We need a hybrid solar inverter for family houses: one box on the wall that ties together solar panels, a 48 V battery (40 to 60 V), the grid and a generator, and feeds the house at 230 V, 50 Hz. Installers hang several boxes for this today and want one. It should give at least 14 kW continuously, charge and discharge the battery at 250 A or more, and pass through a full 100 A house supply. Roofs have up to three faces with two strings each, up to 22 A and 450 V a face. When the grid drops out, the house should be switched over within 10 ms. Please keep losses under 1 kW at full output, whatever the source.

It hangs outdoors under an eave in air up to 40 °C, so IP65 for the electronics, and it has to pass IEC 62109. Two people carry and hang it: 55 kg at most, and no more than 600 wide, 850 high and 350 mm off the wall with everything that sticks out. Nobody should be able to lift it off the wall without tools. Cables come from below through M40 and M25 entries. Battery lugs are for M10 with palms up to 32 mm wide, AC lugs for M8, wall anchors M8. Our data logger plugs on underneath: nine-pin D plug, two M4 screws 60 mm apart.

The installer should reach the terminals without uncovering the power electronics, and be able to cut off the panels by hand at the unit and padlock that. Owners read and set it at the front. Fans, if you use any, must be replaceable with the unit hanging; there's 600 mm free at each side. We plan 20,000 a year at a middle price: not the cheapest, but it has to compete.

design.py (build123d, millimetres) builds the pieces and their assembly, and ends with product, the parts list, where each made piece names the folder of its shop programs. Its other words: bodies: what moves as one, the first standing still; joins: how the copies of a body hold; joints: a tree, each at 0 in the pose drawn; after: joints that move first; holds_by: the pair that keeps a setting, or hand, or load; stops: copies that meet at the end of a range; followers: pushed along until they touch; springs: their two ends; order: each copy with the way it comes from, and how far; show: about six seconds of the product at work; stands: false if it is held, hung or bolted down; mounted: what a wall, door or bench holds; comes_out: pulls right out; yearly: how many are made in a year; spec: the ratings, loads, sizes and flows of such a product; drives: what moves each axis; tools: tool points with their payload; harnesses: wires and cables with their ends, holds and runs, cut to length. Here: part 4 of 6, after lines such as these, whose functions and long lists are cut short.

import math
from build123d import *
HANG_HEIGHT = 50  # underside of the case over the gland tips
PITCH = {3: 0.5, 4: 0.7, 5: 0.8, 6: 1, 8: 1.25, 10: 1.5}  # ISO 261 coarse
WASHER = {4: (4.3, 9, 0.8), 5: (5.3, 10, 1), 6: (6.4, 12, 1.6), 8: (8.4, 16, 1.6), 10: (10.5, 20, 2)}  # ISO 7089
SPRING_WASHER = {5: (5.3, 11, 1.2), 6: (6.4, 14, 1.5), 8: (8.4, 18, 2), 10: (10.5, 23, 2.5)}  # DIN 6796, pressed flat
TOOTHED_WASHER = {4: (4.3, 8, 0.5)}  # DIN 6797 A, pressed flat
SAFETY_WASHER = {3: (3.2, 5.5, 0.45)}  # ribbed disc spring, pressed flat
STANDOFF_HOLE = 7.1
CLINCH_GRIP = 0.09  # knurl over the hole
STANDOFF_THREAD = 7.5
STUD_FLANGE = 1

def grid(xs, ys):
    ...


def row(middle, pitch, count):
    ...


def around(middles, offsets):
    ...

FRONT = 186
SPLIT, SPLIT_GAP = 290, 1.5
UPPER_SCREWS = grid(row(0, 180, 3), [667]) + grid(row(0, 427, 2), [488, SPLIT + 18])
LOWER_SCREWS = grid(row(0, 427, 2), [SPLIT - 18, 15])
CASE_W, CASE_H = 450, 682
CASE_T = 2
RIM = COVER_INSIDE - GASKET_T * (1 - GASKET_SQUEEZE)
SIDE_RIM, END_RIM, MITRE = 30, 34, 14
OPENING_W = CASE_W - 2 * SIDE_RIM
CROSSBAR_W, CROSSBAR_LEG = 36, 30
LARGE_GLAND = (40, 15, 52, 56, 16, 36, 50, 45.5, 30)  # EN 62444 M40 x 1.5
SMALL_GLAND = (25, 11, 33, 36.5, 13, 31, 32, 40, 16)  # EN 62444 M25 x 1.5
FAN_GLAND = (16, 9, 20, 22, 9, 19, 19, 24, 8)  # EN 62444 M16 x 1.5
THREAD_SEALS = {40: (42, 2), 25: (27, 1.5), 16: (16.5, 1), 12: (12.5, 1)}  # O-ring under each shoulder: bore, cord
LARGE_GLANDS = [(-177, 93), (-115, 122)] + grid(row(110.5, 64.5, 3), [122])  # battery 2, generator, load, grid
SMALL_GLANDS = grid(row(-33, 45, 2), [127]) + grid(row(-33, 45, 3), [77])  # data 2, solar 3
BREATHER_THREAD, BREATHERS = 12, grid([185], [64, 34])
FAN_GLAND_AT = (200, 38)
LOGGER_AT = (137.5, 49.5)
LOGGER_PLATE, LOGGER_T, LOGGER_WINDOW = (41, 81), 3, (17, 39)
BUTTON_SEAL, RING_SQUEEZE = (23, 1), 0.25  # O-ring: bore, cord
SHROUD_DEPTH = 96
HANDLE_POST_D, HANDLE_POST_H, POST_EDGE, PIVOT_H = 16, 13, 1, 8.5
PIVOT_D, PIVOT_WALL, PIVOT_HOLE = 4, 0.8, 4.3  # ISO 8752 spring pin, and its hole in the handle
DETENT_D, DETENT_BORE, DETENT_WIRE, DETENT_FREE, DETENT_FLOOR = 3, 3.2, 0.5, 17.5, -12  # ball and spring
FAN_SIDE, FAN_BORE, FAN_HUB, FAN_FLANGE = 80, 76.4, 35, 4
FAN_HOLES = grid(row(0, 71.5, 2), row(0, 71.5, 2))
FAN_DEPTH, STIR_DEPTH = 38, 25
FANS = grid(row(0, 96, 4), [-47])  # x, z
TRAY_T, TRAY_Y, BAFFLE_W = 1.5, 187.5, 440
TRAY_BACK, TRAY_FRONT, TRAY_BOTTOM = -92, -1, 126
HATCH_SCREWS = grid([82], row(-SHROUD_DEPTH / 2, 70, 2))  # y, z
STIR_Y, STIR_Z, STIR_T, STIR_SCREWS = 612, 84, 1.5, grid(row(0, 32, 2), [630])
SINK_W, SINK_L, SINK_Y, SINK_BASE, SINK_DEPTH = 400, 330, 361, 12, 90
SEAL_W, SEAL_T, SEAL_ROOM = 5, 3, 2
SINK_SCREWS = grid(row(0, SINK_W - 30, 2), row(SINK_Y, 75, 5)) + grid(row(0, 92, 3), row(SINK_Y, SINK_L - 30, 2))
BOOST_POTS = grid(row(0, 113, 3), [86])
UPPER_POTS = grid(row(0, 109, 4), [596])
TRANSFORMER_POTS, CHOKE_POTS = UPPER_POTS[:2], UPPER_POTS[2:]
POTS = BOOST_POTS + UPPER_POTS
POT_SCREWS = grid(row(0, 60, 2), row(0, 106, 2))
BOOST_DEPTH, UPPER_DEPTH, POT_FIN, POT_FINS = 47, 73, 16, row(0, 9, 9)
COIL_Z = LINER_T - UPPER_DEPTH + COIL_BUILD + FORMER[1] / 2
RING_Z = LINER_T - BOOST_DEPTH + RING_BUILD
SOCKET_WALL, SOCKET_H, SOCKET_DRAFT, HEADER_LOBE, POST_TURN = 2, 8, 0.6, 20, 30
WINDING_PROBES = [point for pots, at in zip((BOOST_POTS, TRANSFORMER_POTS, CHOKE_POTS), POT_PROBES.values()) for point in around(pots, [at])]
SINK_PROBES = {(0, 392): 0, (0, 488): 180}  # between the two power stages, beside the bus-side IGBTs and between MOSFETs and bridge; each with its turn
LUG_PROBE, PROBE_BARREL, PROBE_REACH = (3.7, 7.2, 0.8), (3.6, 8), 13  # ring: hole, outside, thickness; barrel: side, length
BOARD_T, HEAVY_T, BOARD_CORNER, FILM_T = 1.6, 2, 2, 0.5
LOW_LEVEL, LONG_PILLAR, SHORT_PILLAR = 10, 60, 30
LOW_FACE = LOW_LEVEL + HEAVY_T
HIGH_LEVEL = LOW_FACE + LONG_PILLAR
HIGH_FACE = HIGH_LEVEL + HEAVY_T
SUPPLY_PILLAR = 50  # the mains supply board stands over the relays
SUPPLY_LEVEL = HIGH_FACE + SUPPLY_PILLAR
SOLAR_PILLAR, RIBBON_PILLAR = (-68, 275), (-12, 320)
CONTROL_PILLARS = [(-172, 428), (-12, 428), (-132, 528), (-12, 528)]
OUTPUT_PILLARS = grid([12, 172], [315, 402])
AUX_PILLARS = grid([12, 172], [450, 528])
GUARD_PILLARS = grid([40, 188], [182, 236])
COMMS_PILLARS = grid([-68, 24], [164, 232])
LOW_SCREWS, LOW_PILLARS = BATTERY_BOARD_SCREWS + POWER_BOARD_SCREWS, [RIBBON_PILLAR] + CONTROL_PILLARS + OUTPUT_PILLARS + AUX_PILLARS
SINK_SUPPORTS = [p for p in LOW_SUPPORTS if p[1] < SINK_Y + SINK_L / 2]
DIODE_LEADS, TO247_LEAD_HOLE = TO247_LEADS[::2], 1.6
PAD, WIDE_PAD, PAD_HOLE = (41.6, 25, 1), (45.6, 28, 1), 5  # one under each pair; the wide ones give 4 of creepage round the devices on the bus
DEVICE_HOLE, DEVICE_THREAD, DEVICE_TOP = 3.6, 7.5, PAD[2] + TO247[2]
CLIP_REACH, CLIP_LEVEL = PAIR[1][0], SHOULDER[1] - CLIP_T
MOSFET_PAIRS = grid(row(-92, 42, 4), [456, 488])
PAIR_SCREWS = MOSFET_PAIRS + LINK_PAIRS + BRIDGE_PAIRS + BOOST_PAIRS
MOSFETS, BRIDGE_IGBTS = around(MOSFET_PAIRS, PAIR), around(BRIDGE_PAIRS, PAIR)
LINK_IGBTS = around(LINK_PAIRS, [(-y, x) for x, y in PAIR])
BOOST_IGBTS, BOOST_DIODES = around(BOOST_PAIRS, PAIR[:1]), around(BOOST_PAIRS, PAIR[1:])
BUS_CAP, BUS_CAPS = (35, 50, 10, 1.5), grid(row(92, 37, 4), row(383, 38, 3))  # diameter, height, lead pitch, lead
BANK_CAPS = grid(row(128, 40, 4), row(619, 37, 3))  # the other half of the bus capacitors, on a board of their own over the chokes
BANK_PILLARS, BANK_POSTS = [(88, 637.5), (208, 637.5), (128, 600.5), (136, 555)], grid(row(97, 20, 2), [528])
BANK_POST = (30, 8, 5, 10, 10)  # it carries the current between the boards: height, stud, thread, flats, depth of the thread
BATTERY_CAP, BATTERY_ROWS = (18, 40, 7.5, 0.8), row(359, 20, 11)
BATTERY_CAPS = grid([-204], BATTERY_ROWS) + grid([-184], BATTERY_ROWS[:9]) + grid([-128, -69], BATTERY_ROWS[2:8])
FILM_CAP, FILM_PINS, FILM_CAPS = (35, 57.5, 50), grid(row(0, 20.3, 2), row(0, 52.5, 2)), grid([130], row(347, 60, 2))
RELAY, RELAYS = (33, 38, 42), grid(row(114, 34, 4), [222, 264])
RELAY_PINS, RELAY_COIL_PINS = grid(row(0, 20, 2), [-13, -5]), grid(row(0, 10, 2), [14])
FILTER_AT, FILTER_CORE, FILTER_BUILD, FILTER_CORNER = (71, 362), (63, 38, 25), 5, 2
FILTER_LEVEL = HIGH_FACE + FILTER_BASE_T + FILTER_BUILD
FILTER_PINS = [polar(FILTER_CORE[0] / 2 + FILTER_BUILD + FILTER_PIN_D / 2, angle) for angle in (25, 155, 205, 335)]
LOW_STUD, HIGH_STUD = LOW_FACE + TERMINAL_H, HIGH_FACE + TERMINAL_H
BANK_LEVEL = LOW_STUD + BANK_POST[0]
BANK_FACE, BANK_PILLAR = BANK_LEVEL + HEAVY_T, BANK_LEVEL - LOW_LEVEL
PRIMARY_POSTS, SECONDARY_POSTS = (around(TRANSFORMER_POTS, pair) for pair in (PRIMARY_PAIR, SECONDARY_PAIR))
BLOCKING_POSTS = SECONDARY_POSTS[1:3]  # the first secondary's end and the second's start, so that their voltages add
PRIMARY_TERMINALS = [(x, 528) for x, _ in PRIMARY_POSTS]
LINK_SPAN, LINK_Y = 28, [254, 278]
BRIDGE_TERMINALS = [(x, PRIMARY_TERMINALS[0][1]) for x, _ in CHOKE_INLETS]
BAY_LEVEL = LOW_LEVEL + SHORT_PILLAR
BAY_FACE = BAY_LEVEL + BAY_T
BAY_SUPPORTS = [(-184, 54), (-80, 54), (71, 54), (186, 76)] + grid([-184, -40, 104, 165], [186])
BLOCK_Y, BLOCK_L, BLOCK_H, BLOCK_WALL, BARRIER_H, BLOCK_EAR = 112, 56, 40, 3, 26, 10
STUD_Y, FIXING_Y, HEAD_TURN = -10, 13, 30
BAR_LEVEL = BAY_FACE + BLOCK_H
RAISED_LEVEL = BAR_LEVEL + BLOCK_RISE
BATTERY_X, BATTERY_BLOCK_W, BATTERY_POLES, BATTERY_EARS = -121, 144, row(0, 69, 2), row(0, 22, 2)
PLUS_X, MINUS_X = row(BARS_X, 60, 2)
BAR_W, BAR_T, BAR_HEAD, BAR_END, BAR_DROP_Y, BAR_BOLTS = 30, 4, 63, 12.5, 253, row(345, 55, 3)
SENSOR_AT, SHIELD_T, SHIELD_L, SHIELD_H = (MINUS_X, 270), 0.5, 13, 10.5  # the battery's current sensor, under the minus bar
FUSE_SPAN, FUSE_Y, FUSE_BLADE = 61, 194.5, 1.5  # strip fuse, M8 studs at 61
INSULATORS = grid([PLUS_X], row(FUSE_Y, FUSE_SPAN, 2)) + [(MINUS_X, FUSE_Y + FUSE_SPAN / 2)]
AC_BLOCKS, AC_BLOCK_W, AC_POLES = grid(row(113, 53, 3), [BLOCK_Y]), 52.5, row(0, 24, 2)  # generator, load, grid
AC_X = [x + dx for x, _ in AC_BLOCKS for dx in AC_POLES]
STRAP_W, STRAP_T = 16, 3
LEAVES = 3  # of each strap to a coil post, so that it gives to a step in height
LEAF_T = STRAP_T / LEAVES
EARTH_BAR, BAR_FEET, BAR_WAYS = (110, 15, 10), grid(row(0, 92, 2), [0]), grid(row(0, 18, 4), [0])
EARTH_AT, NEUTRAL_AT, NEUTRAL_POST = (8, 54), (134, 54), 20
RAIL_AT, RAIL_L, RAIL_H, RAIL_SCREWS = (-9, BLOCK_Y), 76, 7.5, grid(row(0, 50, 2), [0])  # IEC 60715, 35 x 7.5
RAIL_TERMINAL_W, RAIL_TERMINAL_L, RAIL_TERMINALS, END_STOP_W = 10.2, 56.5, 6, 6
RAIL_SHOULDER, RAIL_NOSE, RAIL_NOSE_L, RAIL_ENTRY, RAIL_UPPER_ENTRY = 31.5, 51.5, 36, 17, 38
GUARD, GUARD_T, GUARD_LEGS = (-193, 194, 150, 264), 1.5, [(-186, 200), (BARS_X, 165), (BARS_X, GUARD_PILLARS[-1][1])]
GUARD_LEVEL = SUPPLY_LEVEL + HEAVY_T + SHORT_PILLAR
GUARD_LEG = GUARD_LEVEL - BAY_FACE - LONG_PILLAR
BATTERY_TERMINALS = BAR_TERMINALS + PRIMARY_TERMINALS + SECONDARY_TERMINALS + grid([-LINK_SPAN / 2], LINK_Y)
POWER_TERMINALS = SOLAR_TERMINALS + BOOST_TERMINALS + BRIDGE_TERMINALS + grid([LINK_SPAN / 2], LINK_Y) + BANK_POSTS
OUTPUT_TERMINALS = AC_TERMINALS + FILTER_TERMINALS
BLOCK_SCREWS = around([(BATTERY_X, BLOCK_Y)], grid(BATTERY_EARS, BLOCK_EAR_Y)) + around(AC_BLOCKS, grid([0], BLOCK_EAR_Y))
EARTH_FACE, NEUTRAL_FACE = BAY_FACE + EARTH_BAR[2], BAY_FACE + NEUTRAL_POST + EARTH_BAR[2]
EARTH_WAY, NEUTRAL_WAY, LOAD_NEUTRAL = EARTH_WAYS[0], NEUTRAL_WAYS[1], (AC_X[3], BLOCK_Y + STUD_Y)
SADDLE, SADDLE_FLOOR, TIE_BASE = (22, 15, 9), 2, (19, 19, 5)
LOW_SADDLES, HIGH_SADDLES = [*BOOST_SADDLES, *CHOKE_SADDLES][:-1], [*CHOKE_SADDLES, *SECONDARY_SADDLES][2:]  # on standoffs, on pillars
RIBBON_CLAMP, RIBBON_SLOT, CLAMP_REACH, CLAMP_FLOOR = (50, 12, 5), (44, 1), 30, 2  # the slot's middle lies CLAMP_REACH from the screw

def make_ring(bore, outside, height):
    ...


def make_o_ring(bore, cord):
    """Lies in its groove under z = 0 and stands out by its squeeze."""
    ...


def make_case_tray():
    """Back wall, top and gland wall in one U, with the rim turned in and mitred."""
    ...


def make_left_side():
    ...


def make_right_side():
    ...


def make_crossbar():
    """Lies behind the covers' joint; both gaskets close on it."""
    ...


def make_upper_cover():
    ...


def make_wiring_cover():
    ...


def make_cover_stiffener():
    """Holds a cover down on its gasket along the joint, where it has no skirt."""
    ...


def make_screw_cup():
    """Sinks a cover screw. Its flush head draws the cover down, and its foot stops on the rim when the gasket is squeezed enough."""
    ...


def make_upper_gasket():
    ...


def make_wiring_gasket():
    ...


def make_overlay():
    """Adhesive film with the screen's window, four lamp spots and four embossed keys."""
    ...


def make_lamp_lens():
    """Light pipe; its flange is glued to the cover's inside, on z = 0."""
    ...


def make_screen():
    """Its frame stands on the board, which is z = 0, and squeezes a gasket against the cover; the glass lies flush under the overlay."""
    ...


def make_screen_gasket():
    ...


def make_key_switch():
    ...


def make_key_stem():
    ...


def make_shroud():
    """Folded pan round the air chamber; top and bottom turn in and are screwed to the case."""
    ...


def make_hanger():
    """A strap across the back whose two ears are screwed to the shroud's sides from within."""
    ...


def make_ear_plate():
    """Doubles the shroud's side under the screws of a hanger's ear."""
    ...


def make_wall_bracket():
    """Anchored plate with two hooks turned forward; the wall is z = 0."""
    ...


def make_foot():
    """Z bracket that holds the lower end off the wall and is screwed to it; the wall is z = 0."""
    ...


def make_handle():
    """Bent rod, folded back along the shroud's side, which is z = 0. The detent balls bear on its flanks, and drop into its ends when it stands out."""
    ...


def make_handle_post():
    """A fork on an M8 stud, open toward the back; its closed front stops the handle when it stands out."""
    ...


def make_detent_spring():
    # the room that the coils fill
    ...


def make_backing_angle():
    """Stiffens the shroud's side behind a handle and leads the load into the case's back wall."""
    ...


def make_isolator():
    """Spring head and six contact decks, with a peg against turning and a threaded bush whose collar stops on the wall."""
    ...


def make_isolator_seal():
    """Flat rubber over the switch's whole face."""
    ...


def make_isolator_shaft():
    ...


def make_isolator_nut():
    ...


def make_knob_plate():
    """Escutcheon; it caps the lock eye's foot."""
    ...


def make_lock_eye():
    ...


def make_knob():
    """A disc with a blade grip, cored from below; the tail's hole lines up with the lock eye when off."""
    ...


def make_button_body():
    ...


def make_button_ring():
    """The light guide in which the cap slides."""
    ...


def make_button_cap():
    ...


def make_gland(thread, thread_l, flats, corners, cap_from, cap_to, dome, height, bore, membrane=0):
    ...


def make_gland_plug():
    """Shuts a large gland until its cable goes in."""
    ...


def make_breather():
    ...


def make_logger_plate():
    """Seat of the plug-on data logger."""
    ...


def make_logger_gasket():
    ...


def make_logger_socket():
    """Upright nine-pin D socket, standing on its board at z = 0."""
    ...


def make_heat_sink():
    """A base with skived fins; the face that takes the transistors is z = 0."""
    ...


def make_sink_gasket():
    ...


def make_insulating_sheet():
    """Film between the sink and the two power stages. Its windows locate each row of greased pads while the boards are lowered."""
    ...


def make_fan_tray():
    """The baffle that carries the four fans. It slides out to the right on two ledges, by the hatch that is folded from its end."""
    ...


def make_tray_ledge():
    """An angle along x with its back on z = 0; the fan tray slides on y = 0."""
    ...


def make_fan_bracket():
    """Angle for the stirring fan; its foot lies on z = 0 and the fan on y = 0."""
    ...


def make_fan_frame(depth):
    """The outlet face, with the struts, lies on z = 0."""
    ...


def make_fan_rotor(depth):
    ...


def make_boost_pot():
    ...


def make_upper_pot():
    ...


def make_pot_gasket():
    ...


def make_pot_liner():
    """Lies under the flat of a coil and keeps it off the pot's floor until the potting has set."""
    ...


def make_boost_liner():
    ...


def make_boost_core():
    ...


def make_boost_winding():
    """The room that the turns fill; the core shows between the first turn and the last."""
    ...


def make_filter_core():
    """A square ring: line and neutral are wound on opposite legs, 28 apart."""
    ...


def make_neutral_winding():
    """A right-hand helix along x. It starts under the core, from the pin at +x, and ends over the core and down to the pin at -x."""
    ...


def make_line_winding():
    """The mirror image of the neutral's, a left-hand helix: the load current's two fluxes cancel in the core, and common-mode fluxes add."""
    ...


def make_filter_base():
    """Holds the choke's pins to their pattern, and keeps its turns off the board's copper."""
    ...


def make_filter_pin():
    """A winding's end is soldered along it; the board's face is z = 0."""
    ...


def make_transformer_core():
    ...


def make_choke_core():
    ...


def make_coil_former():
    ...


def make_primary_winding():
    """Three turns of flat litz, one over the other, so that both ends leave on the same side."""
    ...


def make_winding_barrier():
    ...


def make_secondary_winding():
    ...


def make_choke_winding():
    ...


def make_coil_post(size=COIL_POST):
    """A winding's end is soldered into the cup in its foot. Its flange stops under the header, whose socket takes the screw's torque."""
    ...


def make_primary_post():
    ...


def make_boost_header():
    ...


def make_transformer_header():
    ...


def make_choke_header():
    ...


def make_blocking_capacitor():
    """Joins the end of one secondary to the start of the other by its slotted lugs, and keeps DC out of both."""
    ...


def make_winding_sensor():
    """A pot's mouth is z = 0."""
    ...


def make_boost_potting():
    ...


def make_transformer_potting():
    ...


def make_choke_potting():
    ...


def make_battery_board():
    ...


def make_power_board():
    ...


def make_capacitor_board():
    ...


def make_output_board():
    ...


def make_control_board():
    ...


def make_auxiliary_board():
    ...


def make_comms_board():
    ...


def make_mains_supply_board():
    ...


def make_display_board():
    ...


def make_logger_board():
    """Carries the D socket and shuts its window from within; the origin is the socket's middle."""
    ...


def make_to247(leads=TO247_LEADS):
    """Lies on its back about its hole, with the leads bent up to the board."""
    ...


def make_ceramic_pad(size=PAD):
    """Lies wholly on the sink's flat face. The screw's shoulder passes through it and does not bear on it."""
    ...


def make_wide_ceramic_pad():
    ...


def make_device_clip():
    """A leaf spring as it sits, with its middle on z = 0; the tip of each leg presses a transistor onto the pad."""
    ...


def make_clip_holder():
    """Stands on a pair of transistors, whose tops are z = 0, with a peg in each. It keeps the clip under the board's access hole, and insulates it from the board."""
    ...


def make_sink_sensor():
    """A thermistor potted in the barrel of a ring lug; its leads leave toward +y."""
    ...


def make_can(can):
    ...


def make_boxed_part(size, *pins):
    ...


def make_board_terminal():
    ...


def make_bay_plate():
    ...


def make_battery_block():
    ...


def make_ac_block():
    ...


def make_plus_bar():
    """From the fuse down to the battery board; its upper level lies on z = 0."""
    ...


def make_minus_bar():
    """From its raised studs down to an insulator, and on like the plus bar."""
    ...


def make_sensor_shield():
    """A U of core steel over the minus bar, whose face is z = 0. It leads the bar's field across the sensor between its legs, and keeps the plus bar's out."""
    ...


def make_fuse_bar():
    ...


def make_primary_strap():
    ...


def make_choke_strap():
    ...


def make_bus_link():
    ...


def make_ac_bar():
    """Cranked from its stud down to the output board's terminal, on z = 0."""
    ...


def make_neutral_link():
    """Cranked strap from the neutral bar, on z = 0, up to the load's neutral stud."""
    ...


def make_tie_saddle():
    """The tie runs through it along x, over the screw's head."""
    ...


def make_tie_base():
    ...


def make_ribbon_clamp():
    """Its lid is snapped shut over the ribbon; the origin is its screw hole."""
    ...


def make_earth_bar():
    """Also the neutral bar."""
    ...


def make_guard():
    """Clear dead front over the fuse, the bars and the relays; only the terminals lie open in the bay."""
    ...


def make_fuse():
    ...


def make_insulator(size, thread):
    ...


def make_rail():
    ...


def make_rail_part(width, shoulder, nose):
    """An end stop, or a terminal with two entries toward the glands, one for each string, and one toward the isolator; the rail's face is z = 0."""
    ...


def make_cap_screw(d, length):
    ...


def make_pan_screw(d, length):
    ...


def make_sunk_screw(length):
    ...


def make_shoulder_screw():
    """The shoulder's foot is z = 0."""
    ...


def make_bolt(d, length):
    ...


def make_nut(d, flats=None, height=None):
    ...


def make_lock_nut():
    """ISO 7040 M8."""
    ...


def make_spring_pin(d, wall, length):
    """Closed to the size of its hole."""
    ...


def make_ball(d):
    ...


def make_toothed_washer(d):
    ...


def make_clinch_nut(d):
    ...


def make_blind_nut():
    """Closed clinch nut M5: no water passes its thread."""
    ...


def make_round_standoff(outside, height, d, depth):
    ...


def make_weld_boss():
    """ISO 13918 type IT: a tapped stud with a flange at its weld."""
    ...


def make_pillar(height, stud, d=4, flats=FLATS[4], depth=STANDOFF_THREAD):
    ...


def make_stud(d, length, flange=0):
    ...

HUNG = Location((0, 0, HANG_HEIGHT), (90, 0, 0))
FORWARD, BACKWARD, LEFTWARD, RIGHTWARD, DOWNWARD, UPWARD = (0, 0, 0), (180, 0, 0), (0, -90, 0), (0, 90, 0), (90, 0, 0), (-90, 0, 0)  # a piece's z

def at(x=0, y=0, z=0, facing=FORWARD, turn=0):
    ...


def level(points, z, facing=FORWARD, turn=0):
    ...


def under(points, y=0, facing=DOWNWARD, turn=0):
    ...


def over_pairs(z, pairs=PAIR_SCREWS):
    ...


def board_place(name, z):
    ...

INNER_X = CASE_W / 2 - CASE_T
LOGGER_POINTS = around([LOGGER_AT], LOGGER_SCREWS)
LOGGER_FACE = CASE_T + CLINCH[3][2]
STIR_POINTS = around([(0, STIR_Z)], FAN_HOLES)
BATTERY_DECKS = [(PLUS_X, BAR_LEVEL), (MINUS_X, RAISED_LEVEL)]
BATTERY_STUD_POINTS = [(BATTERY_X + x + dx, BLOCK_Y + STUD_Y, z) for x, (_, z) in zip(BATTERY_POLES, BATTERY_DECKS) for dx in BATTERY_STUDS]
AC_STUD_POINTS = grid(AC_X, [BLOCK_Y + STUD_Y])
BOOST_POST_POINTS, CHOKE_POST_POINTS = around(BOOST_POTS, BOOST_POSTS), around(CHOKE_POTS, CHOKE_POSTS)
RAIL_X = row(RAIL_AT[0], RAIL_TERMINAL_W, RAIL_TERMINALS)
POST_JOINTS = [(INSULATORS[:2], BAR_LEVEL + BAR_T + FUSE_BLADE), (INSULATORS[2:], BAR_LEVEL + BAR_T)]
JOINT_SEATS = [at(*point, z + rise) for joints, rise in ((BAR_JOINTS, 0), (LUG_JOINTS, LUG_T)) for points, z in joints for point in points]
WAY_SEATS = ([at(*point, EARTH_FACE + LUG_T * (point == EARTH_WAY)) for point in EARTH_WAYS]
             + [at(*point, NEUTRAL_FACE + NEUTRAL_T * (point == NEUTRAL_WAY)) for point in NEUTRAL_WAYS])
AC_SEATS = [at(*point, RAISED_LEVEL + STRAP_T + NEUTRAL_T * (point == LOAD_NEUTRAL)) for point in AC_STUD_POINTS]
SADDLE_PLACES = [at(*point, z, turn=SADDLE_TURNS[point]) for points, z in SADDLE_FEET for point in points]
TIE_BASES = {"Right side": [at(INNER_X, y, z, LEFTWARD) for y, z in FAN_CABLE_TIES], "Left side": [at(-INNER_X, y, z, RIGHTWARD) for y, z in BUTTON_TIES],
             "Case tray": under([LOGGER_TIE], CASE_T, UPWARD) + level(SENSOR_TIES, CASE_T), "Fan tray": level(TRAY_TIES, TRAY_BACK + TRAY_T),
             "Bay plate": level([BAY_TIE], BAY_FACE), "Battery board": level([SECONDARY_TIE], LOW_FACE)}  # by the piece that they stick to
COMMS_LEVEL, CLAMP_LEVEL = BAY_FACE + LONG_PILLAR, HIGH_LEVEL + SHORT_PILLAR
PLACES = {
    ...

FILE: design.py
    "Gland plug": under(LARGE_GLANDS, -LARGE_GLAND[7]),
    "Small gland": under(SMALL_GLANDS),
    "Small gland seal": under(SMALL_GLANDS, facing=UPWARD),
    "Small locknut": under(SMALL_GLANDS, CASE_T, UPWARD),
    "Rear gland": level([FAN_GLAND_AT], 0, BACKWARD),
    "Rear gland seal": level([FAN_GLAND_AT], 0),
    "Rear locknut": level([FAN_GLAND_AT], CASE_T),
    "Breather": under(BREATHERS),
    "Breather seal": under(BREATHERS, facing=UPWARD),
    "Breather nut": under(BREATHERS, CASE_T, UPWARD),
    "Logger plate": under([LOGGER_AT]),
    "Logger clinch nut": under(LOGGER_POINTS, CASE_T, UPWARD),
    "Logger screw": under(LOGGER_POINTS, -LOGGER_T),
    "Logger gasket": under([LOGGER_AT], LOGGER_FACE),
    "Logger board": under([LOGGER_AT], LOGGER_FACE + BOARD_T),
    "Logger socket": under([LOGGER_AT], LOGGER_FACE),
    "Logger nut": under(LOGGER_POINTS, LOGGER_FACE + BOARD_T, UPWARD),
    "Heat sink": [at(0, SINK_Y)],
    "Sink gasket": [at(0, SINK_Y, -SEAL_ROOM)],
    "Earthing washer": level(SINK_SCREWS + around(POTS, POT_SCREWS), CASE_T),  # on masked, bare lands: they bond sink and pots to the case
    "Sink screw": level(SINK_SCREWS, CASE_T + TOOTHED_WASHER[4][2]),
    "Insulating sheet": [at(0, SINK_Y)],
    "Fan tray": [at()],
    "Tray ledge": [at(0, TRAY_Y, 0, BACKWARD), at(0, TRAY_BOTTOM, CASE_T - SHROUD_DEPTH, turn=180)],
    "Tray nut": [at(INNER_X, y, z, LEFTWARD) for y, z in HATCH_SCREWS],
    "Tray screw": [at(CASE_W / 2 + TRAY_T, y, z, RIGHTWARD) for y, z in HATCH_SCREWS],
    "Cooling fan": under(FANS, TRAY_Y),
    "Cooling fan rotor": under(FANS, TRAY_Y),
    "Fan bracket": [at(0, STIR_Y, LOW_LEVEL)],
    "Bracket screw": level(STIR_SCREWS, LOW_LEVEL + STIR_T),
    "Stirring fan": under([(0, STIR_Z)], STIR_Y),
    "Stirring fan rotor": under([(0, STIR_Z)], STIR_Y),
    "Fan nut": under(around(FANS, FAN_HOLES), TRAY_Y + TRAY_T, UPWARD) + under(STIR_POINTS, STIR_Y + STIR_T, UPWARD),
    "Fan screw": under(around(FANS, FAN_HOLES), TRAY_Y - FAN_FLANGE) + under(STIR_POINTS, STIR_Y - FAN_FLANGE),
    "Boost pot": level(BOOST_POTS, 0),
    "Upper pot": level(UPPER_POTS, 0),
    "Pot gasket": level(POTS, -SEAL_ROOM),
    "Boost liner": level(BOOST_POTS, -BOOST_DEPTH),
    "Pot liner": level(UPPER_POTS, -UPPER_DEPTH),
    "Pot screw": level(around(POTS, POT_SCREWS), CASE_T + TOOTHED_WASHER[4][2]),
    "Boost core": level(BOOST_POTS, RING_Z),
    "Boost winding": level(BOOST_POTS, RING_Z),
    "Boost potting": level(BOOST_POTS, 0),
    "Coil former": level(UPPER_POTS, COIL_Z),
    "Transformer core": [at(x, y, COIL_Z, turn=turn) for x, y in TRANSFORMER_POTS for turn in (0, 180)],
    "Primary winding": level(TRANSFORMER_POTS, COIL_Z),
    "Winding barrier": level(TRANSFORMER_POTS, COIL_Z),
    "Secondary winding": level(TRANSFORMER_POTS, COIL_Z),
    "Transformer potting": level(TRANSFORMER_POTS, 0),
    "Choke core": [at(x, y, COIL_Z, turn=turn) for x, y in CHOKE_POTS for turn in (0, 180)],
    "Choke winding": level(CHOKE_POTS, COIL_Z),
    "Choke potting": level(CHOKE_POTS, 0),
    "Boost header": level(BOOST_POTS, 0),
    "Transformer header": level(TRANSFORMER_POTS, 0),
    "Choke header": level(CHOKE_POTS, 0),
    "Winding sensor": level(WINDING_PROBES, 0),
    "Coil post": level(BOOST_POST_POINTS + SECONDARY_POSTS + CHOKE_POST_POINTS, 0, turn=POST_TURN),
    "Primary post": level(PRIMARY_POSTS, 0, turn=POST_TURN),
    "Blocking capacitor": [at(*(sum(pair) / 2 for pair in zip(*BLOCKING_POSTS)), LOW_STUD)],
    "Sink pillar": level(SINK_SUPPORTS, 0),
    "Sink sensor": [at(*point, turn=turn) for point, turn in SINK_PROBES.items()],
    "Sensor washer": level(SINK_PROBES, LUG_PROBE[2]),
    "Sensor screw": level(SINK_PROBES, LUG_PROBE[2] + SAFETY_WASHER[3][2]),
    "Ceramic pad": over_pairs(0, MOSFET_PAIRS),
    "Wide ceramic pad": over_pairs(0, PAIR_SCREWS[len(MOSFET_PAIRS):]),
    "MOSFET": level(MOSFETS, PAD[2]),
    "IGBT": level(LINK_IGBTS, PAD[2], turn=90) + level(BRIDGE_IGBTS + BOOST_IGBTS, PAD[2]),
    "Boost diode": level(BOOST_DIODES, PAD[2]),
    "Clip holder": over_pairs(DEVICE_TOP),
    "Device clip": over_pairs(CLIP_LEVEL),
    "Device screw": over_pairs(0),
    "Battery board": board_place("Battery board", LOW_LEVEL),
    "Power board": board_place("Power board", LOW_LEVEL),
    "Input capacitor": level(BATTERY_CAPS, LOW_FACE),
    "Bus capacitor": level(BUS_CAPS, LOW_FACE) + level(BANK_CAPS, BANK_FACE),
    "Capacitor board": board_place("Capacitor board", BANK_LEVEL),
    "Bank pillar": level(BANK_PILLARS, LOW_LEVEL),
    "Bank post": level(BANK_POSTS, LOW_STUD),
    "Bank screw": level(BANK_PILLARS, BANK_FACE),
    "Board terminal": level(BATTERY_TERMINALS + POWER_TERMINALS, LOW_FACE) + level(OUTPUT_TERMINALS, HIGH_FACE),
    "Long pillar": level(LOW_PILLARS, LOW_FACE) + level(COMMS_PILLARS + GUARD_LEGS, BAY_FACE),
    "Supply pillar": level(GUARD_PILLARS, HIGH_FACE),
    "Guard pillar": level(GUARD_LEGS, COMMS_LEVEL),
    "Wire pillar": level([SOLAR_PILLAR], LOW_FACE) + level(OUTPUT_PILLARS, HIGH_FACE),
    "Short pillar": (level(BAY_SUPPORTS + HIGH_SADDLES, LOW_LEVEL) + level(GUARD_PILLARS, BAY_FACE) + level([RIBBON_PILLAR], HIGH_LEVEL)
                     + level(GUARD_PILLARS, SUPPLY_LEVEL + HEAVY_T)),
    "Board screw": level(LOW_SCREWS, LOW_FACE) + level(CONTROL_PILLARS + AUX_PILLARS, HIGH_LEVEL + BOARD_T) + level(COMMS_PILLARS, COMMS_LEVEL + BOARD_T),
    "Output board": board_place("Output board", HIGH_LEVEL),
    "Relay": level(RELAYS, HIGH_FACE),
    "Film capacitor": level(FILM_CAPS, HIGH_FACE),
    "Filter core": level([FILTER_AT], FILTER_LEVEL),
    "Neutral winding": level([FILTER_AT], FILTER_LEVEL),
    "Line winding": level([FILTER_AT], FILTER_LEVEL),
    "Filter base": level([FILTER_AT], HIGH_FACE),
    "Filter pin": level(around([FILTER_AT], FILTER_PINS), HIGH_FACE),
    "Control board": board_place("Control board", HIGH_LEVEL),
    "Auxiliary board": board_place("Auxiliary board", HIGH_LEVEL),
    "Comms board": board_place("Comms board", COMMS_LEVEL),
    "Mains supply board": board_place("Mains supply board", SUPPLY_LEVEL),
    "Bay plate": [at(z=BAY_LEVEL)],
    "Bay screw": level(BAY_SUPPORTS, BAY_FACE),
    "Rail": level([RAIL_AT], BAY_FACE),
    "Rail screw": level(around([RAIL_AT], RAIL_SCREWS), BAY_FACE + 1),
    "Rail terminal": level(grid(RAIL_X, [BLOCK_Y]), BAY_FACE + RAIL_H),
    "End stop": level(grid(row(RAIL_AT[0], RAIL_TERMINALS * RAIL_TERMINAL_W + END_STOP_W, 2), [BLOCK_Y]), BAY_FACE + RAIL_H),
    "DC terminal block": [at(BATTERY_X, BLOCK_Y, BAY_FACE)],
    "AC terminal block": level(AC_BLOCKS, BAY_FACE),
    "Block screw": level(BLOCK_SCREWS, BAY_FACE + BLOCK_WALL),
    "DC stud": [at(x, y, z, BACKWARD, HEAD_TURN) for x, y, z in BATTERY_STUD_POINTS],
    "DC washer": [at(x, y, z + BAR_T) for x, y, z in BATTERY_STUD_POINTS],
    "DC nut": [at(x, y, z + BAR_T + SPRING_WASHER[10][2]) for x, y, z in BATTERY_STUD_POINTS],
    "AC stud": level(AC_STUD_POINTS, RAISED_LEVEL, BACKWARD, HEAD_TURN),
    "AC washer": AC_SEATS,
    "AC nut": [place * Pos(0, 0, SPRING_WASHER[8][2]) for place in AC_SEATS],
    "Plus bar": [at(PLUS_X, 0, BAR_LEVEL)],
    "Minus bar": [at(MINUS_X, 0, BAR_LEVEL)],
    "Sensor shield": level([SENSOR_AT], LOW_STUD + BAR_T),
    "Fuse bar": [at(PLUS_X, 0, BAR_LEVEL)],
    "AC bar": level(grid(AC_X, [BLOCK_Y]), BAR_LEVEL),
    "Bar fixing screw": [at(x, BLOCK_Y + FIXING_Y, z + BAR_T) for x, z in BATTERY_DECKS] + level(grid(AC_X, [BLOCK_Y + FIXING_Y]), RAISED_LEVEL + STRAP_T),
    "Primary strap": [at(x, y, LOW_STUD + k * LEAF_T) for k in range(LEAVES) for x, y in PRIMARY_TERMINALS],
    "Choke strap": [at(x, y, LOW_STUD + k * LEAF_T) for k in range(LEAVES) for x, y in BRIDGE_TERMINALS],
    "Neutral link": level([NEUTRAL_WAY], NEUTRAL_FACE),
    "Bus link": level(grid([0], LINK_Y), LOW_STUD, turn=90),
    "Joint washer": JOINT_SEATS,
    "Joint screw": [place * Pos(0, 0, SPRING_WASHER[5][2]) for place in JOINT_SEATS],
    "Bar insulator": level(INSULATORS, BAY_FACE),
    "Insulator bolt": level(INSULATORS, BAY_LEVEL, BACKWARD),
    "Fuse": [at(PLUS_X, FUSE_Y, BAR_LEVEL + BAR_T)],
    "Bar washer": [place for points, z in POST_JOINTS for place in level(points, z)],
    "Bar bolt": [place for points, z in POST_JOINTS for place in level(points, z + SPRING_WASHER[8][2])],
    "Earth bar": level([EARTH_AT], BAY_FACE),
    "Earth bar nut": level(around([EARTH_AT], BAR_FEET), BAY_LEVEL, BACKWARD),
    "Neutral bar": level([NEUTRAL_AT], BAY_FACE + NEUTRAL_POST),
    "Neutral insulator": level(around([NEUTRAL_AT], BAR_FEET), BAY_FACE),
    "Bar foot screw": level(around([EARTH_AT], BAR_FEET), EARTH_FACE) + level(around([NEUTRAL_AT], BAR_FEET), NEUTRAL_FACE),
    "Terminal washer": WAY_SEATS,
    "Terminal screw": [place * Pos(0, 0, SPRING_WASHER[6][2]) for place in WAY_SEATS],
    "Insulator screw": level(around([NEUTRAL_AT], BAR_FEET), BAY_LEVEL, BACKWARD),
    "Guard": [at(GUARD[0], GUARD[2], GUARD_LEVEL)],
    "Guard screw": level(GUARD_PILLARS + GUARD_LEGS, GUARD_LEVEL + GUARD_T),
    "Tie saddle": SADDLE_PLACES,
    "Saddle screw": [place * Pos(0, 0, SADDLE_FLOOR) for place in SADDLE_PLACES],
    "Tie base": sum(TIE_BASES.values(), []),
    "Ribbon clamp": level([RIBBON_PILLAR], CLAMP_LEVEL),
    "Clamp screw": level([RIBBON_PILLAR], CLAMP_LEVEL + CLAMP_FLOOR),
}


def copies(name, piece):
    return [place * piece for place in PLACES[name]]


if __name__ == "__main__":
    assembly = Compound(children=[
        *copies("Heat sink", make_heat_sink()),  # Heat sink
        *copies("Sink gasket", make_sink_gasket()),  # Sink gasket
        *copies("Earthing washer", make_toothed_washer(4)),  # Earthing washer
        *copies("Sink screw", make_cap_screw(4, 8)),  # Sink screw
        *copies("Insulating sheet", make_insulating_sheet()),  # Insulating sheet
        *copies("Cooling fan", make_fan_frame(FAN_DEPTH)),  # Cooling fan
        *copies("Cooling fan rotor", make_fan_rotor(FAN_DEPTH)),  # Cooling fan rotor
        *copies("Fan bracket", make_fan_bracket()),  # Fan bracket
        *copies("Bracket screw", make_pan_screw(4, 8)),  # Bracket screw
        *copies("Stirring fan", make_fan_frame(STIR_DEPTH)),  # Stirring fan
        *copies("Stirring fan rotor", make_fan_rotor(STIR_DEPTH)),  # Stirring fan rotor
        *copies("Fan screw", make_cap_screw(4, 8)),  # Fan screw
        *copies("Fan nut", make_clinch_nut(4)),  # Fan nut
        *copies("Boost pot", make_boost_pot()),  # Boost pot
        *copies("Upper pot", make_upper_pot()),  # Upper pot
        *copies("Pot gasket", make_pot_gasket()),  # Pot gasket
        *copies("Boost liner", make_boost_liner()),  # Boost liner
        *copies("Pot liner", make_pot_liner()),  # Pot liner
        *copies("Pot screw", make_cap_screw(4, 8)),  # Pot screw
        *copies("Boost core", make_boost_core()),  # Boost core
        *copies("Boost winding", make_boost_winding()),  # Boost winding
        *copies("Boost potting", make_boost_potting()),  # Boost potting
        *copies("Coil former", make_coil_former()),  # Coil former
        *copies("Transformer core", make_transformer_core()),  # Transformer core
        *copies("Primary winding", make_primary_winding()),  # Primary winding
        *copies("Winding barrier", make_winding_barrier()),  # Winding barrier
        *copies("Secondary winding", make_secondary_winding()),  # Secondary winding
        *copies("Transformer potting", make_transformer_potting()),  # Transformer potting
        *copies("Choke core", make_choke_core()),  # Choke core
        *copies("Choke winding", make_choke_winding()),  # Choke winding
        *copies("Choke potting", make_choke_potting()),  # Choke potting
        *copies("Boost header", make_boost_header()),  # Boost header
        *copies("Transformer header", make_transformer_header()),  # Transformer header
        *copies("Choke header", make_choke_header()),  # Choke header
        *copies("Winding sensor", make_winding_sensor()),  # Winding sensor
        *copies("Coil post", make_coil_post()),  # Coil post
        *copies("Primary post", make_primary_post()),  # Primary post
        *copies("Blocking capacitor", make_blocking_capacitor()),  # Blocking capacitor
        *copies("Sink pillar", make_pillar(LOW_LEVEL, 6)),  # Sink pillar
        *copies("Sink sensor", make_sink_sensor()),  # Sink sensor
        *copies("Sensor washer", make_ring(*SAFETY_WASHER[3])),  # Sensor washer
        *copies("Sensor screw", make_pan_screw(3, 6)),  # Sensor screw
        *copies("Ceramic pad", make_ceramic_pad()),  # Ceramic pad
        *copies("Wide ceramic pad", make_wide_ceramic_pad()),  # Wide ceramic pad
        *copies("MOSFET", make_to247()),  # MOSFET
        *copies("IGBT", make_to247()),  # IGBT
        *copies("Boost diode", make_to247(DIODE_LEADS)),  # Boost diode
        *copies("Clip holder", make_clip_holder()),  # Clip holder
        *copies("Device clip", make_device_clip()),  # Device clip
        *copies("Device screw", make_shoulder_screw()),  # Device screw
        *copies("Battery board", make_battery_board()),  # Battery board
        *copies("Power board", make_power_board()),  # Power board
        *copies("Input capacitor", make_can(BATTERY_CAP)),  # Input capacitor
        *copies("Bus capacitor", make_can(BUS_CAP)),  # Bus capacitor
        *copies("Capacitor board", make_capacitor_board()),  # Capacitor board
        *copies("Bank pillar", make_pillar(BANK_PILLAR, 6)),  # Bank pillar
        *copies("Bank post", make_pillar(*BANK_POST)),  # Bank post
        *copies("Bank screw", make_pan_screw(4, 8)),  # Bank screw
        *copies("Board terminal", make_board_terminal()),  # Board terminal
        *copies("Long pillar", make_pillar(LONG_PILLAR, 8)),  # Long pillar
        *copies("Supply pillar", make_pillar(SUPPLY_PILLAR, 8)),  # Supply pillar
        *copies("Guard pillar", make_pillar(GUARD_LEG, 6)),  # Guard pillar
        *copies("Wire pillar", make_pillar(SHORT_PILLAR, 8)),  # Wire pillar
        *copies("Short pillar", make_pillar(SHORT_PILLAR, 6)),  # Short pillar
        *copies("Board screw", make_pan_screw(4, 8)),  # Board screw
        *copies("Output board", make_output_board()),  # Output board
        *copies("Relay", make_boxed_part(RELAY, (RELAY_PINS, 3), (RELAY_COIL_PINS, 1))),  # Relay
        *copies("Film capacitor", make_boxed_part(FILM_CAP, (FILM_PINS, 1.2))),  # Film capacitor
        *copies("Filter core", make_filter_core()),  # Filter core
        *copies("Neutral winding", make_neutral_winding()),  # Neutral winding
        *copies("Line winding", make_line_winding()),  # Line winding
        *copies("Filter base", make_filter_base()),  # Filter base
        *copies("Filter pin", make_filter_pin()),  # Filter pin
        *copies("Control board", make_control_board()),  # Control board
        *copies("Auxiliary board", make_auxiliary_board()),  # Auxiliary board
        *copies("Comms board", make_comms_board()),  # Comms board
        *copies("Mains supply board", make_mains_supply_board()),  # Mains supply board
        *copies("Bay plate", make_bay_plate()),  # Bay plate
        *copies("Bay screw", make_pan_screw(4, 8)),  # Bay screw
        *copies("Rail", make_rail()),  # Rail
        *copies("Rail screw", make_pan_screw(4, 6)),  # Rail screw
        *copies("Rail terminal", make_rail_part(RAIL_TERMINAL_W, RAIL_SHOULDER, RAIL_NOSE)),  # Rail terminal
        *copies("End stop", make_rail_part(END_STOP_W, 28, 28)),  # End stop
        *copies("DC terminal block", make_battery_block()),  # DC terminal block
        *copies("AC terminal block", make_ac_block()),  # AC terminal block
        *copies("Block screw", make_pan_screw(4, 8)),  # Block screw
        *copies("DC stud", make_bolt(10, 25)),  # DC stud
        *copies("DC washer", make_ring(*SPRING_WASHER[10])),  # DC washer
        *copies("DC nut", make_nut(10)),  # DC nut
        *copies("AC stud", make_bolt(8, 20)),  # AC stud
        *copies("AC washer", make_ring(*SPRING_WASHER[8])),  # AC washer
        *copies("AC nut", make_nut(8)),  # AC nut

        *copies("Plus bar", make_plus_bar()),  # Plus bar
        *copies("Minus bar", make_minus_bar()),  # Minus bar
        *copies("Sensor shield", make_sensor_shield()),  # Sensor shield
        *copies("Fuse bar", make_fuse_bar()),  # Fuse bar
        *copies("AC bar", make_ac_bar()),  # AC bar
        *copies("Bar fixing screw", make_pan_screw(4.2, 13)),  # Bar fixing screw
        *copies("Primary strap", make_primary_strap()),  # Primary strap
        *copies("Choke strap", make_choke_strap()),  # Choke strap
        *copies("Neutral link", make_neutral_link()),  # Neutral link
        *copies("Bus link", make_bus_link()),  # Bus link
        *copies("Joint washer", make_ring(*SPRING_WASHER[5])),  # Joint washer
        *copies("Joint screw", make_cap_screw(5, 12)),  # Joint screw
        *copies("Bar insulator", make_insulator(BLOCK_H, 8)),  # Bar insulator
        *copies("Insulator bolt", make_bolt(8, 12)),  # Insulator bolt
        *copies("Fuse", make_fuse()),  # Fuse
        *copies("Bar washer", make_ring(*SPRING_WASHER[8])),  # Bar washer
        *copies("Bar bolt", make_bolt(8, 16)),  # Bar bolt
        *copies("Earth bar", make_earth_bar()),  # Earth bar
        *copies("Earth bar nut", make_clinch_nut(6)),  # Earth bar nut
        *copies("Neutral bar", make_earth_bar()),  # Neutral bar
        *copies("Neutral insulator", make_insulator(NEUTRAL_POST, 6)),  # Neutral insulator
        *copies("Bar foot screw", make_cap_screw(6, 16)),  # Bar foot screw
        *copies("Terminal washer", make_ring(*SPRING_WASHER[6])),  # Terminal washer
        *copies("Terminal screw", make_pan_screw(6, 10)),  # Terminal screw
        *copies("Insulator screw", make_pan_screw(6, 8)),  # Insulator screw
        *copies("Guard", make_guard()),  # Guard
        *copies("Guard screw", make_pan_screw(4, 8)),  # Guard screw
        *copies("Tie saddle", make_tie_saddle()),  # Tie saddle
        *copies("Saddle screw", make_pan_screw(4, 8)),  # Saddle screw
        *copies("Tie base", make_tie_base()),  # Tie base
        *copies("Ribbon clamp", make_ribbon_clamp()),  # Ribbon clamp
        *copies("Clamp screw", make_pan_screw(4, 8)),  # Clamp screw
        *copies("Case tray", make_case_tray()),  # Case tray
        *copies("Left side", make_left_side()),  # Left side
        *copies("Right side", make_right_side()),  # Right side
        *copies("Crossbar", make_crossbar()),  # Crossbar
        *copies("Blind nut", make_blind_nut()),  # Blind nut
        *copies("Blind standoff", make_round_standoff(STANDOFF_HOLE + CLINCH_GRIP, LOW_LEVEL, 4, STANDOFF_THREAD)),  # Blind standoff
        *copies("Earth stud", make_stud(6, 16)),  # Earth stud
        *copies("Earth washer", make_ring(*SPRING_WASHER[6])),  # Earth washer
        *copies("Earth nut", make_nut(6)),  # Earth nut
        *copies("Bonding stud", make_stud(4, 8, STUD_FLANGE)),  # Bonding stud
        *copies("Bonding washer", make_toothed_washer(4)),  # Bonding washer
        *copies("Bonding nut", make_nut(4)),  # Bonding nut
        *copies("Upper cover", make_upper_cover()),  # Upper cover
        *copies("Wiring cover", make_wiring_cover()),  # Wiring cover
        *copies("Cover stiffener", make_cover_stiffener()),  # Cover stiffener
        *copies("Screw cup", make_screw_cup()),  # Screw cup
        *copies("Cover screw", make_cap_screw(5, 12)),  # Cover screw
        *copies("Upper gasket", make_upper_gasket()),  # Upper gasket
        *copies("Wiring gasket", make_wiring_gasket()),  # Wiring gasket
        *copies("Overlay", make_overlay()),  # Overlay
        *copies("Lamp lens", make_lamp_lens()),  # Lamp lens
        *copies("Alarm lens", make_lamp_lens()),  # Alarm lens
        *copies("Display boss", make_weld_boss()),  # Display boss
        *copies("Display board", make_display_board()),  # Display board
        *copies("Display screw", make_pan_screw(3, 6)),  # Display screw
        *copies("Screen", make_screen()),  # Screen
        *copies("Screen gasket", make_screen_gasket()),  # Screen gasket
        *copies("Key switch", make_key_switch()),  # Key switch
        *copies("Key stem", make_key_stem()),  # Key stem
        *copies("Shroud", make_shroud()),  # Shroud
        *copies("Shroud nut", make_clinch_nut(5)),  # Shroud nut
        *copies("Sealing washer", make_ring(*WASHER[5])),  # Sealing washer
        *copies("Shroud screw", make_cap_screw(5, 10)),  # Shroud screw
        *copies("Hanger", make_hanger()),  # Hanger
        *copies("Ear plate", make_ear_plate()),  # Ear plate
        *copies("Side washer", make_ring(*WASHER[5])),  # Side washer
        *copies("Hanger screw", make_bolt(5, 8)),  # Hanger screw
        *copies("Wall bracket", make_wall_bracket()),  # Wall bracket
        *copies("Foot", make_foot()),  # Foot
        *copies("Foot screw", make_cap_screw(5, 10)),  # Foot screw
        *copies("Handle", make_handle()),  # Handle
        *copies("Handle post", make_handle_post()),  # Handle post
        *copies("Handle pin", make_spring_pin(PIVOT_D, PIVOT_WALL, HANDLE_POST_D)),  # Handle pin
        *copies("Detent ball", make_ball(DETENT_D)),  # Detent ball
        *copies("Detent spring", make_detent_spring()),  # Detent spring
        *copies("Backing angle", make_backing_angle()),  # Backing angle
        *copies("Angle nut", make_clinch_nut(5)),  # Angle nut
        *copies("Post nut", make_lock_nut()),  # Post nut
        *copies("Isolator", make_isolator()),  # Isolator
        *copies("Isolator shaft", make_isolator_shaft()),  # Isolator shaft
        *copies("Isolator seal", make_isolator_seal()),  # Isolator seal
        *copies("Isolator nut", make_isolator_nut()),  # Isolator nut
        *copies("Knob plate", make_knob_plate()),  # Knob plate
        *copies("Lock eye", make_lock_eye()),  # Lock eye
        *copies("Knob", make_knob()),  # Knob
        *copies("Knob screw", make_pan_screw(3, 8)),  # Knob screw
        *copies("Button", make_button_body()),  # Button
        *copies("Button ring", make_button_ring()),  # Button ring
        *copies("Button cap", make_button_cap()),  # Button cap
        *copies("Button seal", make_o_ring(*BUTTON_SEAL)),  # Button seal
        *copies("Button nut", make_nut(22, 25, 3)),  # Button nut
        *copies("Large gland", make_gland(*LARGE_GLAND)),  # Large gland
        *copies("Large gland seal", make_o_ring(*THREAD_SEALS[40])),  # Large gland seal
        *copies("Large locknut", make_nut(40, 50, 7)),  # Large locknut
        *copies("Gland plug", make_gland_plug()),  # Gland plug
        *copies("Small gland", make_gland(*SMALL_GLAND, membrane=1)),  # Small gland
        *copies("Small gland seal", make_o_ring(*THREAD_SEALS[25])),  # Small gland seal
        *copies("Small locknut", make_nut(25, 32, 6)),  # Small locknut
        *copies("Rear gland", make_gland(*FAN_GLAND)),  # Rear gland
        *copies("Rear gland seal", make_o_ring(*THREAD_SEALS[16])),  # Rear gland seal
        *copies("Rear locknut", make_nut(16, 22, 5)),  # Rear locknut
        *copies("Breather", make_breather()),  # Breather
        *copies("Breather seal", make_o_ring(*THREAD_SEALS[BREATHER_THREAD])),  # Breather seal
        *copies("Breather nut", make_nut(BREATHER_THREAD, 17, 5)),  # Breather nut
        *copies("Logger plate", make_logger_plate()),  # Logger plate
        *copies("Logger clinch nut", make_clinch_nut(3)),  # Logger clinch nut
        *copies("Logger screw", make_sunk_screw(12)),  # Logger screw
        *copies("Logger gasket", make_logger_gasket()),  # Logger gasket
        *copies("Logger board", make_logger_board()),  # Logger board
        *copies("Logger socket", make_logger_socket()),  # Logger socket
        *copies("Logger nut", make_nut(3)),  # Logger nut
        *copies("Fan tray", make_fan_tray()),  # Fan tray
        *copies("Tray ledge", make_tray_ledge()),  # Tray ledge
        *copies("Tray nut", make_clinch_nut(4)),  # Tray nut
        *copies("Tray screw", make_pan_screw(4, 8)),  # Tray screw
    ])


# ---------------------------------------------------------------- The product

FROM_FRONT, FROM_BACK, FROM_LEFT, FROM_RIGHT, FROM_ABOVE, FROM_BELOW = [0, -1, 0], [0, 1, 0], [-1, 0, 0], [1, 0, 0], [0, 0, 1], [0, 0, -1]
PAINT, SHEET = "#e6e6e6 paint", "aluminium 5052-H32"


def spot(x, y, z):
    """A bench point in the product's frame."""
    return [x, -z, y + HANG_HEIGHT]


def heading(x, y, z):
    return [x, -z, y]


def each(*names):
    return [f"{name}-{k + 1}" for name in names for k in range(len(PLACES[name]))]


def on_bench(copy):
    piece, _, number = copy.rpartition("-")
    return tuple(round(v, 1) for v in (HUNG.inverse() * PLACES[piece][int(number) - 1]).position)


def standing(name, points):
    """The copies of a piece that stand at these points."""
    return [copy for point in points for copy in each(name) if on_bench(copy)[:2] == point]


def share(items, count, k):
    """The k-th of count equal shares."""
    size = len(items) // count
    return items[k * size:(k + 1) * size]


def joined(parts, hosts, how):
    return [[part, host, how] for k, host in enumerate(hosts) for part in share(parts, len(hosts), k)]


def made(folder, material, finish, **more):
    return {"folder": folder, "material": material, "finish": finish, **more}


def bought(name, material, finish, grams, *threads):
    return {"bought": name, "material": material, "finish": finish, "grams": grams, **({"threads": list(threads)} if threads else {})}


def thread(male, d, start, end, pitch=None):
    return {"male": male, "d": d, "pitch": pitch or PITCH[d], "from": [0, 0, start], "to": [0, 0, end]}


def standoff(height, stud, grams):
    return bought(f"male-female hexagon standoff M4 x {height} + {stud}, brass", "brass C360", "brass", grams,
                  thread(False, 4, height, height - STANDOFF_THREAD), thread(True, 4, 0, -stud))


def o_ring(bore, cord):
    grams = 0.0012 * math.pi ** 2 / 4 * cord ** 2 * (bore + cord)
    return bought(f"O-ring {bore} x {cord}, EPDM", "rubber EPDM", "black rubber", round(grams, 2))


def put(names, way=FROM_FRONT, travel=40):
    return {"put": names, "from": way, "travel": travel}


def lead_in(names, *moves):
    """Straight bench moves from the piece's place outward."""
    return {"put": names, "path": [heading(*move) for move in moves]}


def group(name, first, *steps):
    return {"group": name, "steps": [{"put": first}, *steps]}


def within_shroud(name):
    return [lead_in(share(each(name), 2, k), (way * 40, 0, 0), (0, -30, 0), (0, 0, SHROUD_DEPTH + 10)) for k, way in enumerate((1, -1))]


def behind_flange(screws):
    """A fan's screws slide in sideways between its two flanges; the key reaches them through the far one."""
    return [lead_in(screws[k::2], (0, -10, 0), (way * 12, 0, 0), (0, -120, 0)) for k, way in enumerate((-1, 1))]


def lowered(names, height=10):
    """Steps that bring small pieces in through the front, and sideways under the rim or crossbar where these overhang them."""
    ways = {}
    for name in names:
        x, y, z = on_bench(name)
        across = -math.copysign(30, x) if abs(x) > OPENING_W / 2 - 6 else 0
        along = 60 if y < END_RIM + 10 or abs(y - SPLIT) < CROSSBAR_W / 2 + 12 else -60 if y > CASE_H - END_RIM - 10 else 0
        ways.setdefault((across, along), []).append((name, z))
    steps = []
    for (across, along), found in ways.items():
        rise = RIM - CROSSBAR_LEG - 2 - height - max(z for _, z in found)
        batch = [name for name, _ in found]
        steps.append(lead_in(batch, (0, 0, rise), (across, along, 0), (0, 0, FRONT + 20 - rise)) if across or along else put(batch, travel=FRONT + 20))
    return steps


POT_COPIES = each("Boost pot", "Upper pot")
POTTING_COPIES = each("Boost potting", "Transformer potting", "Choke potting")
E_CORES = each("Transformer core", "Choke core")
HEADER_COPIES = each("Boost header", "Transformer header", "Choke header")
FILTER_WINDINGS = each("Neutral winding", "Line winding")
LINER_COPIES, CARRIERS = each("Boost liner", "Pot liner"), each("Boost core", "Coil former")
LAYERS = [*zip(each("Boost winding")), *zip(each("Primary winding"), each("Winding barrier"), each("Secondary winding")),
          *zip(each("Choke winding"))]  # of each pot's coil, from within
POST_JOINS = joined(each("Coil post"), [layers[-1] for layers in LAYERS], "solder") + joined(each("Primary post"), each("Primary winding"), "solder")
TERMINAL_COPIES = each("Board terminal")
SOLDERED = {
    "Battery board-1": (each("Input capacitor") + TERMINAL_COPIES[:len(BATTERY_TERMINALS)], each("MOSFET") + each("IGBT")[:len(LINK_IGBTS)]),
    "Power board-1": (each("Bus capacitor")[:len(BUS_CAPS)] + TERMINAL_COPIES[len(BATTERY_TERMINALS):-len(OUTPUT_TERMINALS)], each("IGBT")[len(LINK_IGBTS):] + each("Boost diode")),
    "Output board-1": (each("Relay", "Film capacitor") + TERMINAL_COPIES[-len(OUTPUT_TERMINALS):], []),
    "Capacitor board-1": (each("Bus capacitor")[len(BUS_CAPS):], []),
}  # on top, underneath
FAN_UNITS = [(f"fan {k + 1}", f"Cooling fan-{k + 1}", f"Cooling fan rotor-{k + 1}", spot(x, TRAY_Y, z), 0.012, 6000) for k, (x, z) in enumerate(FANS)]
FAN_UNITS.append(("stirring fan", "Stirring fan-1", "Stirring fan rotor-1", spot(0, STIR_Y, STIR_Z), 0.004, 3000))  # N m, rpm
BAY_SCREWS = {f"cover screw {k + 1}": (copy, point) for k, (copy, point) in enumerate(zip(each("Cover screw")[len(UPPER_SCREWS):], LOWER_SCREWS))}
UNSCREWED = 13 * 360
BASE_HOSTS = dict(zip(each("Tie base"), [host for host, places in TIE_BASES.items() for _ in places]))
BASES_ON = {host: [base for base in BASE_HOSTS if BASE_HOSTS[base] == host] for host in TIE_BASES}
STAGE_SADDLES = LOW_SADDLES + HIGH_SADDLES + [SOLAR_PILLAR]
SADDLE_STEPS = [*lowered(standing("Tie saddle", STAGE_SADDLES)), *lowered(standing("Saddle screw", STAGE_SADDLES))]
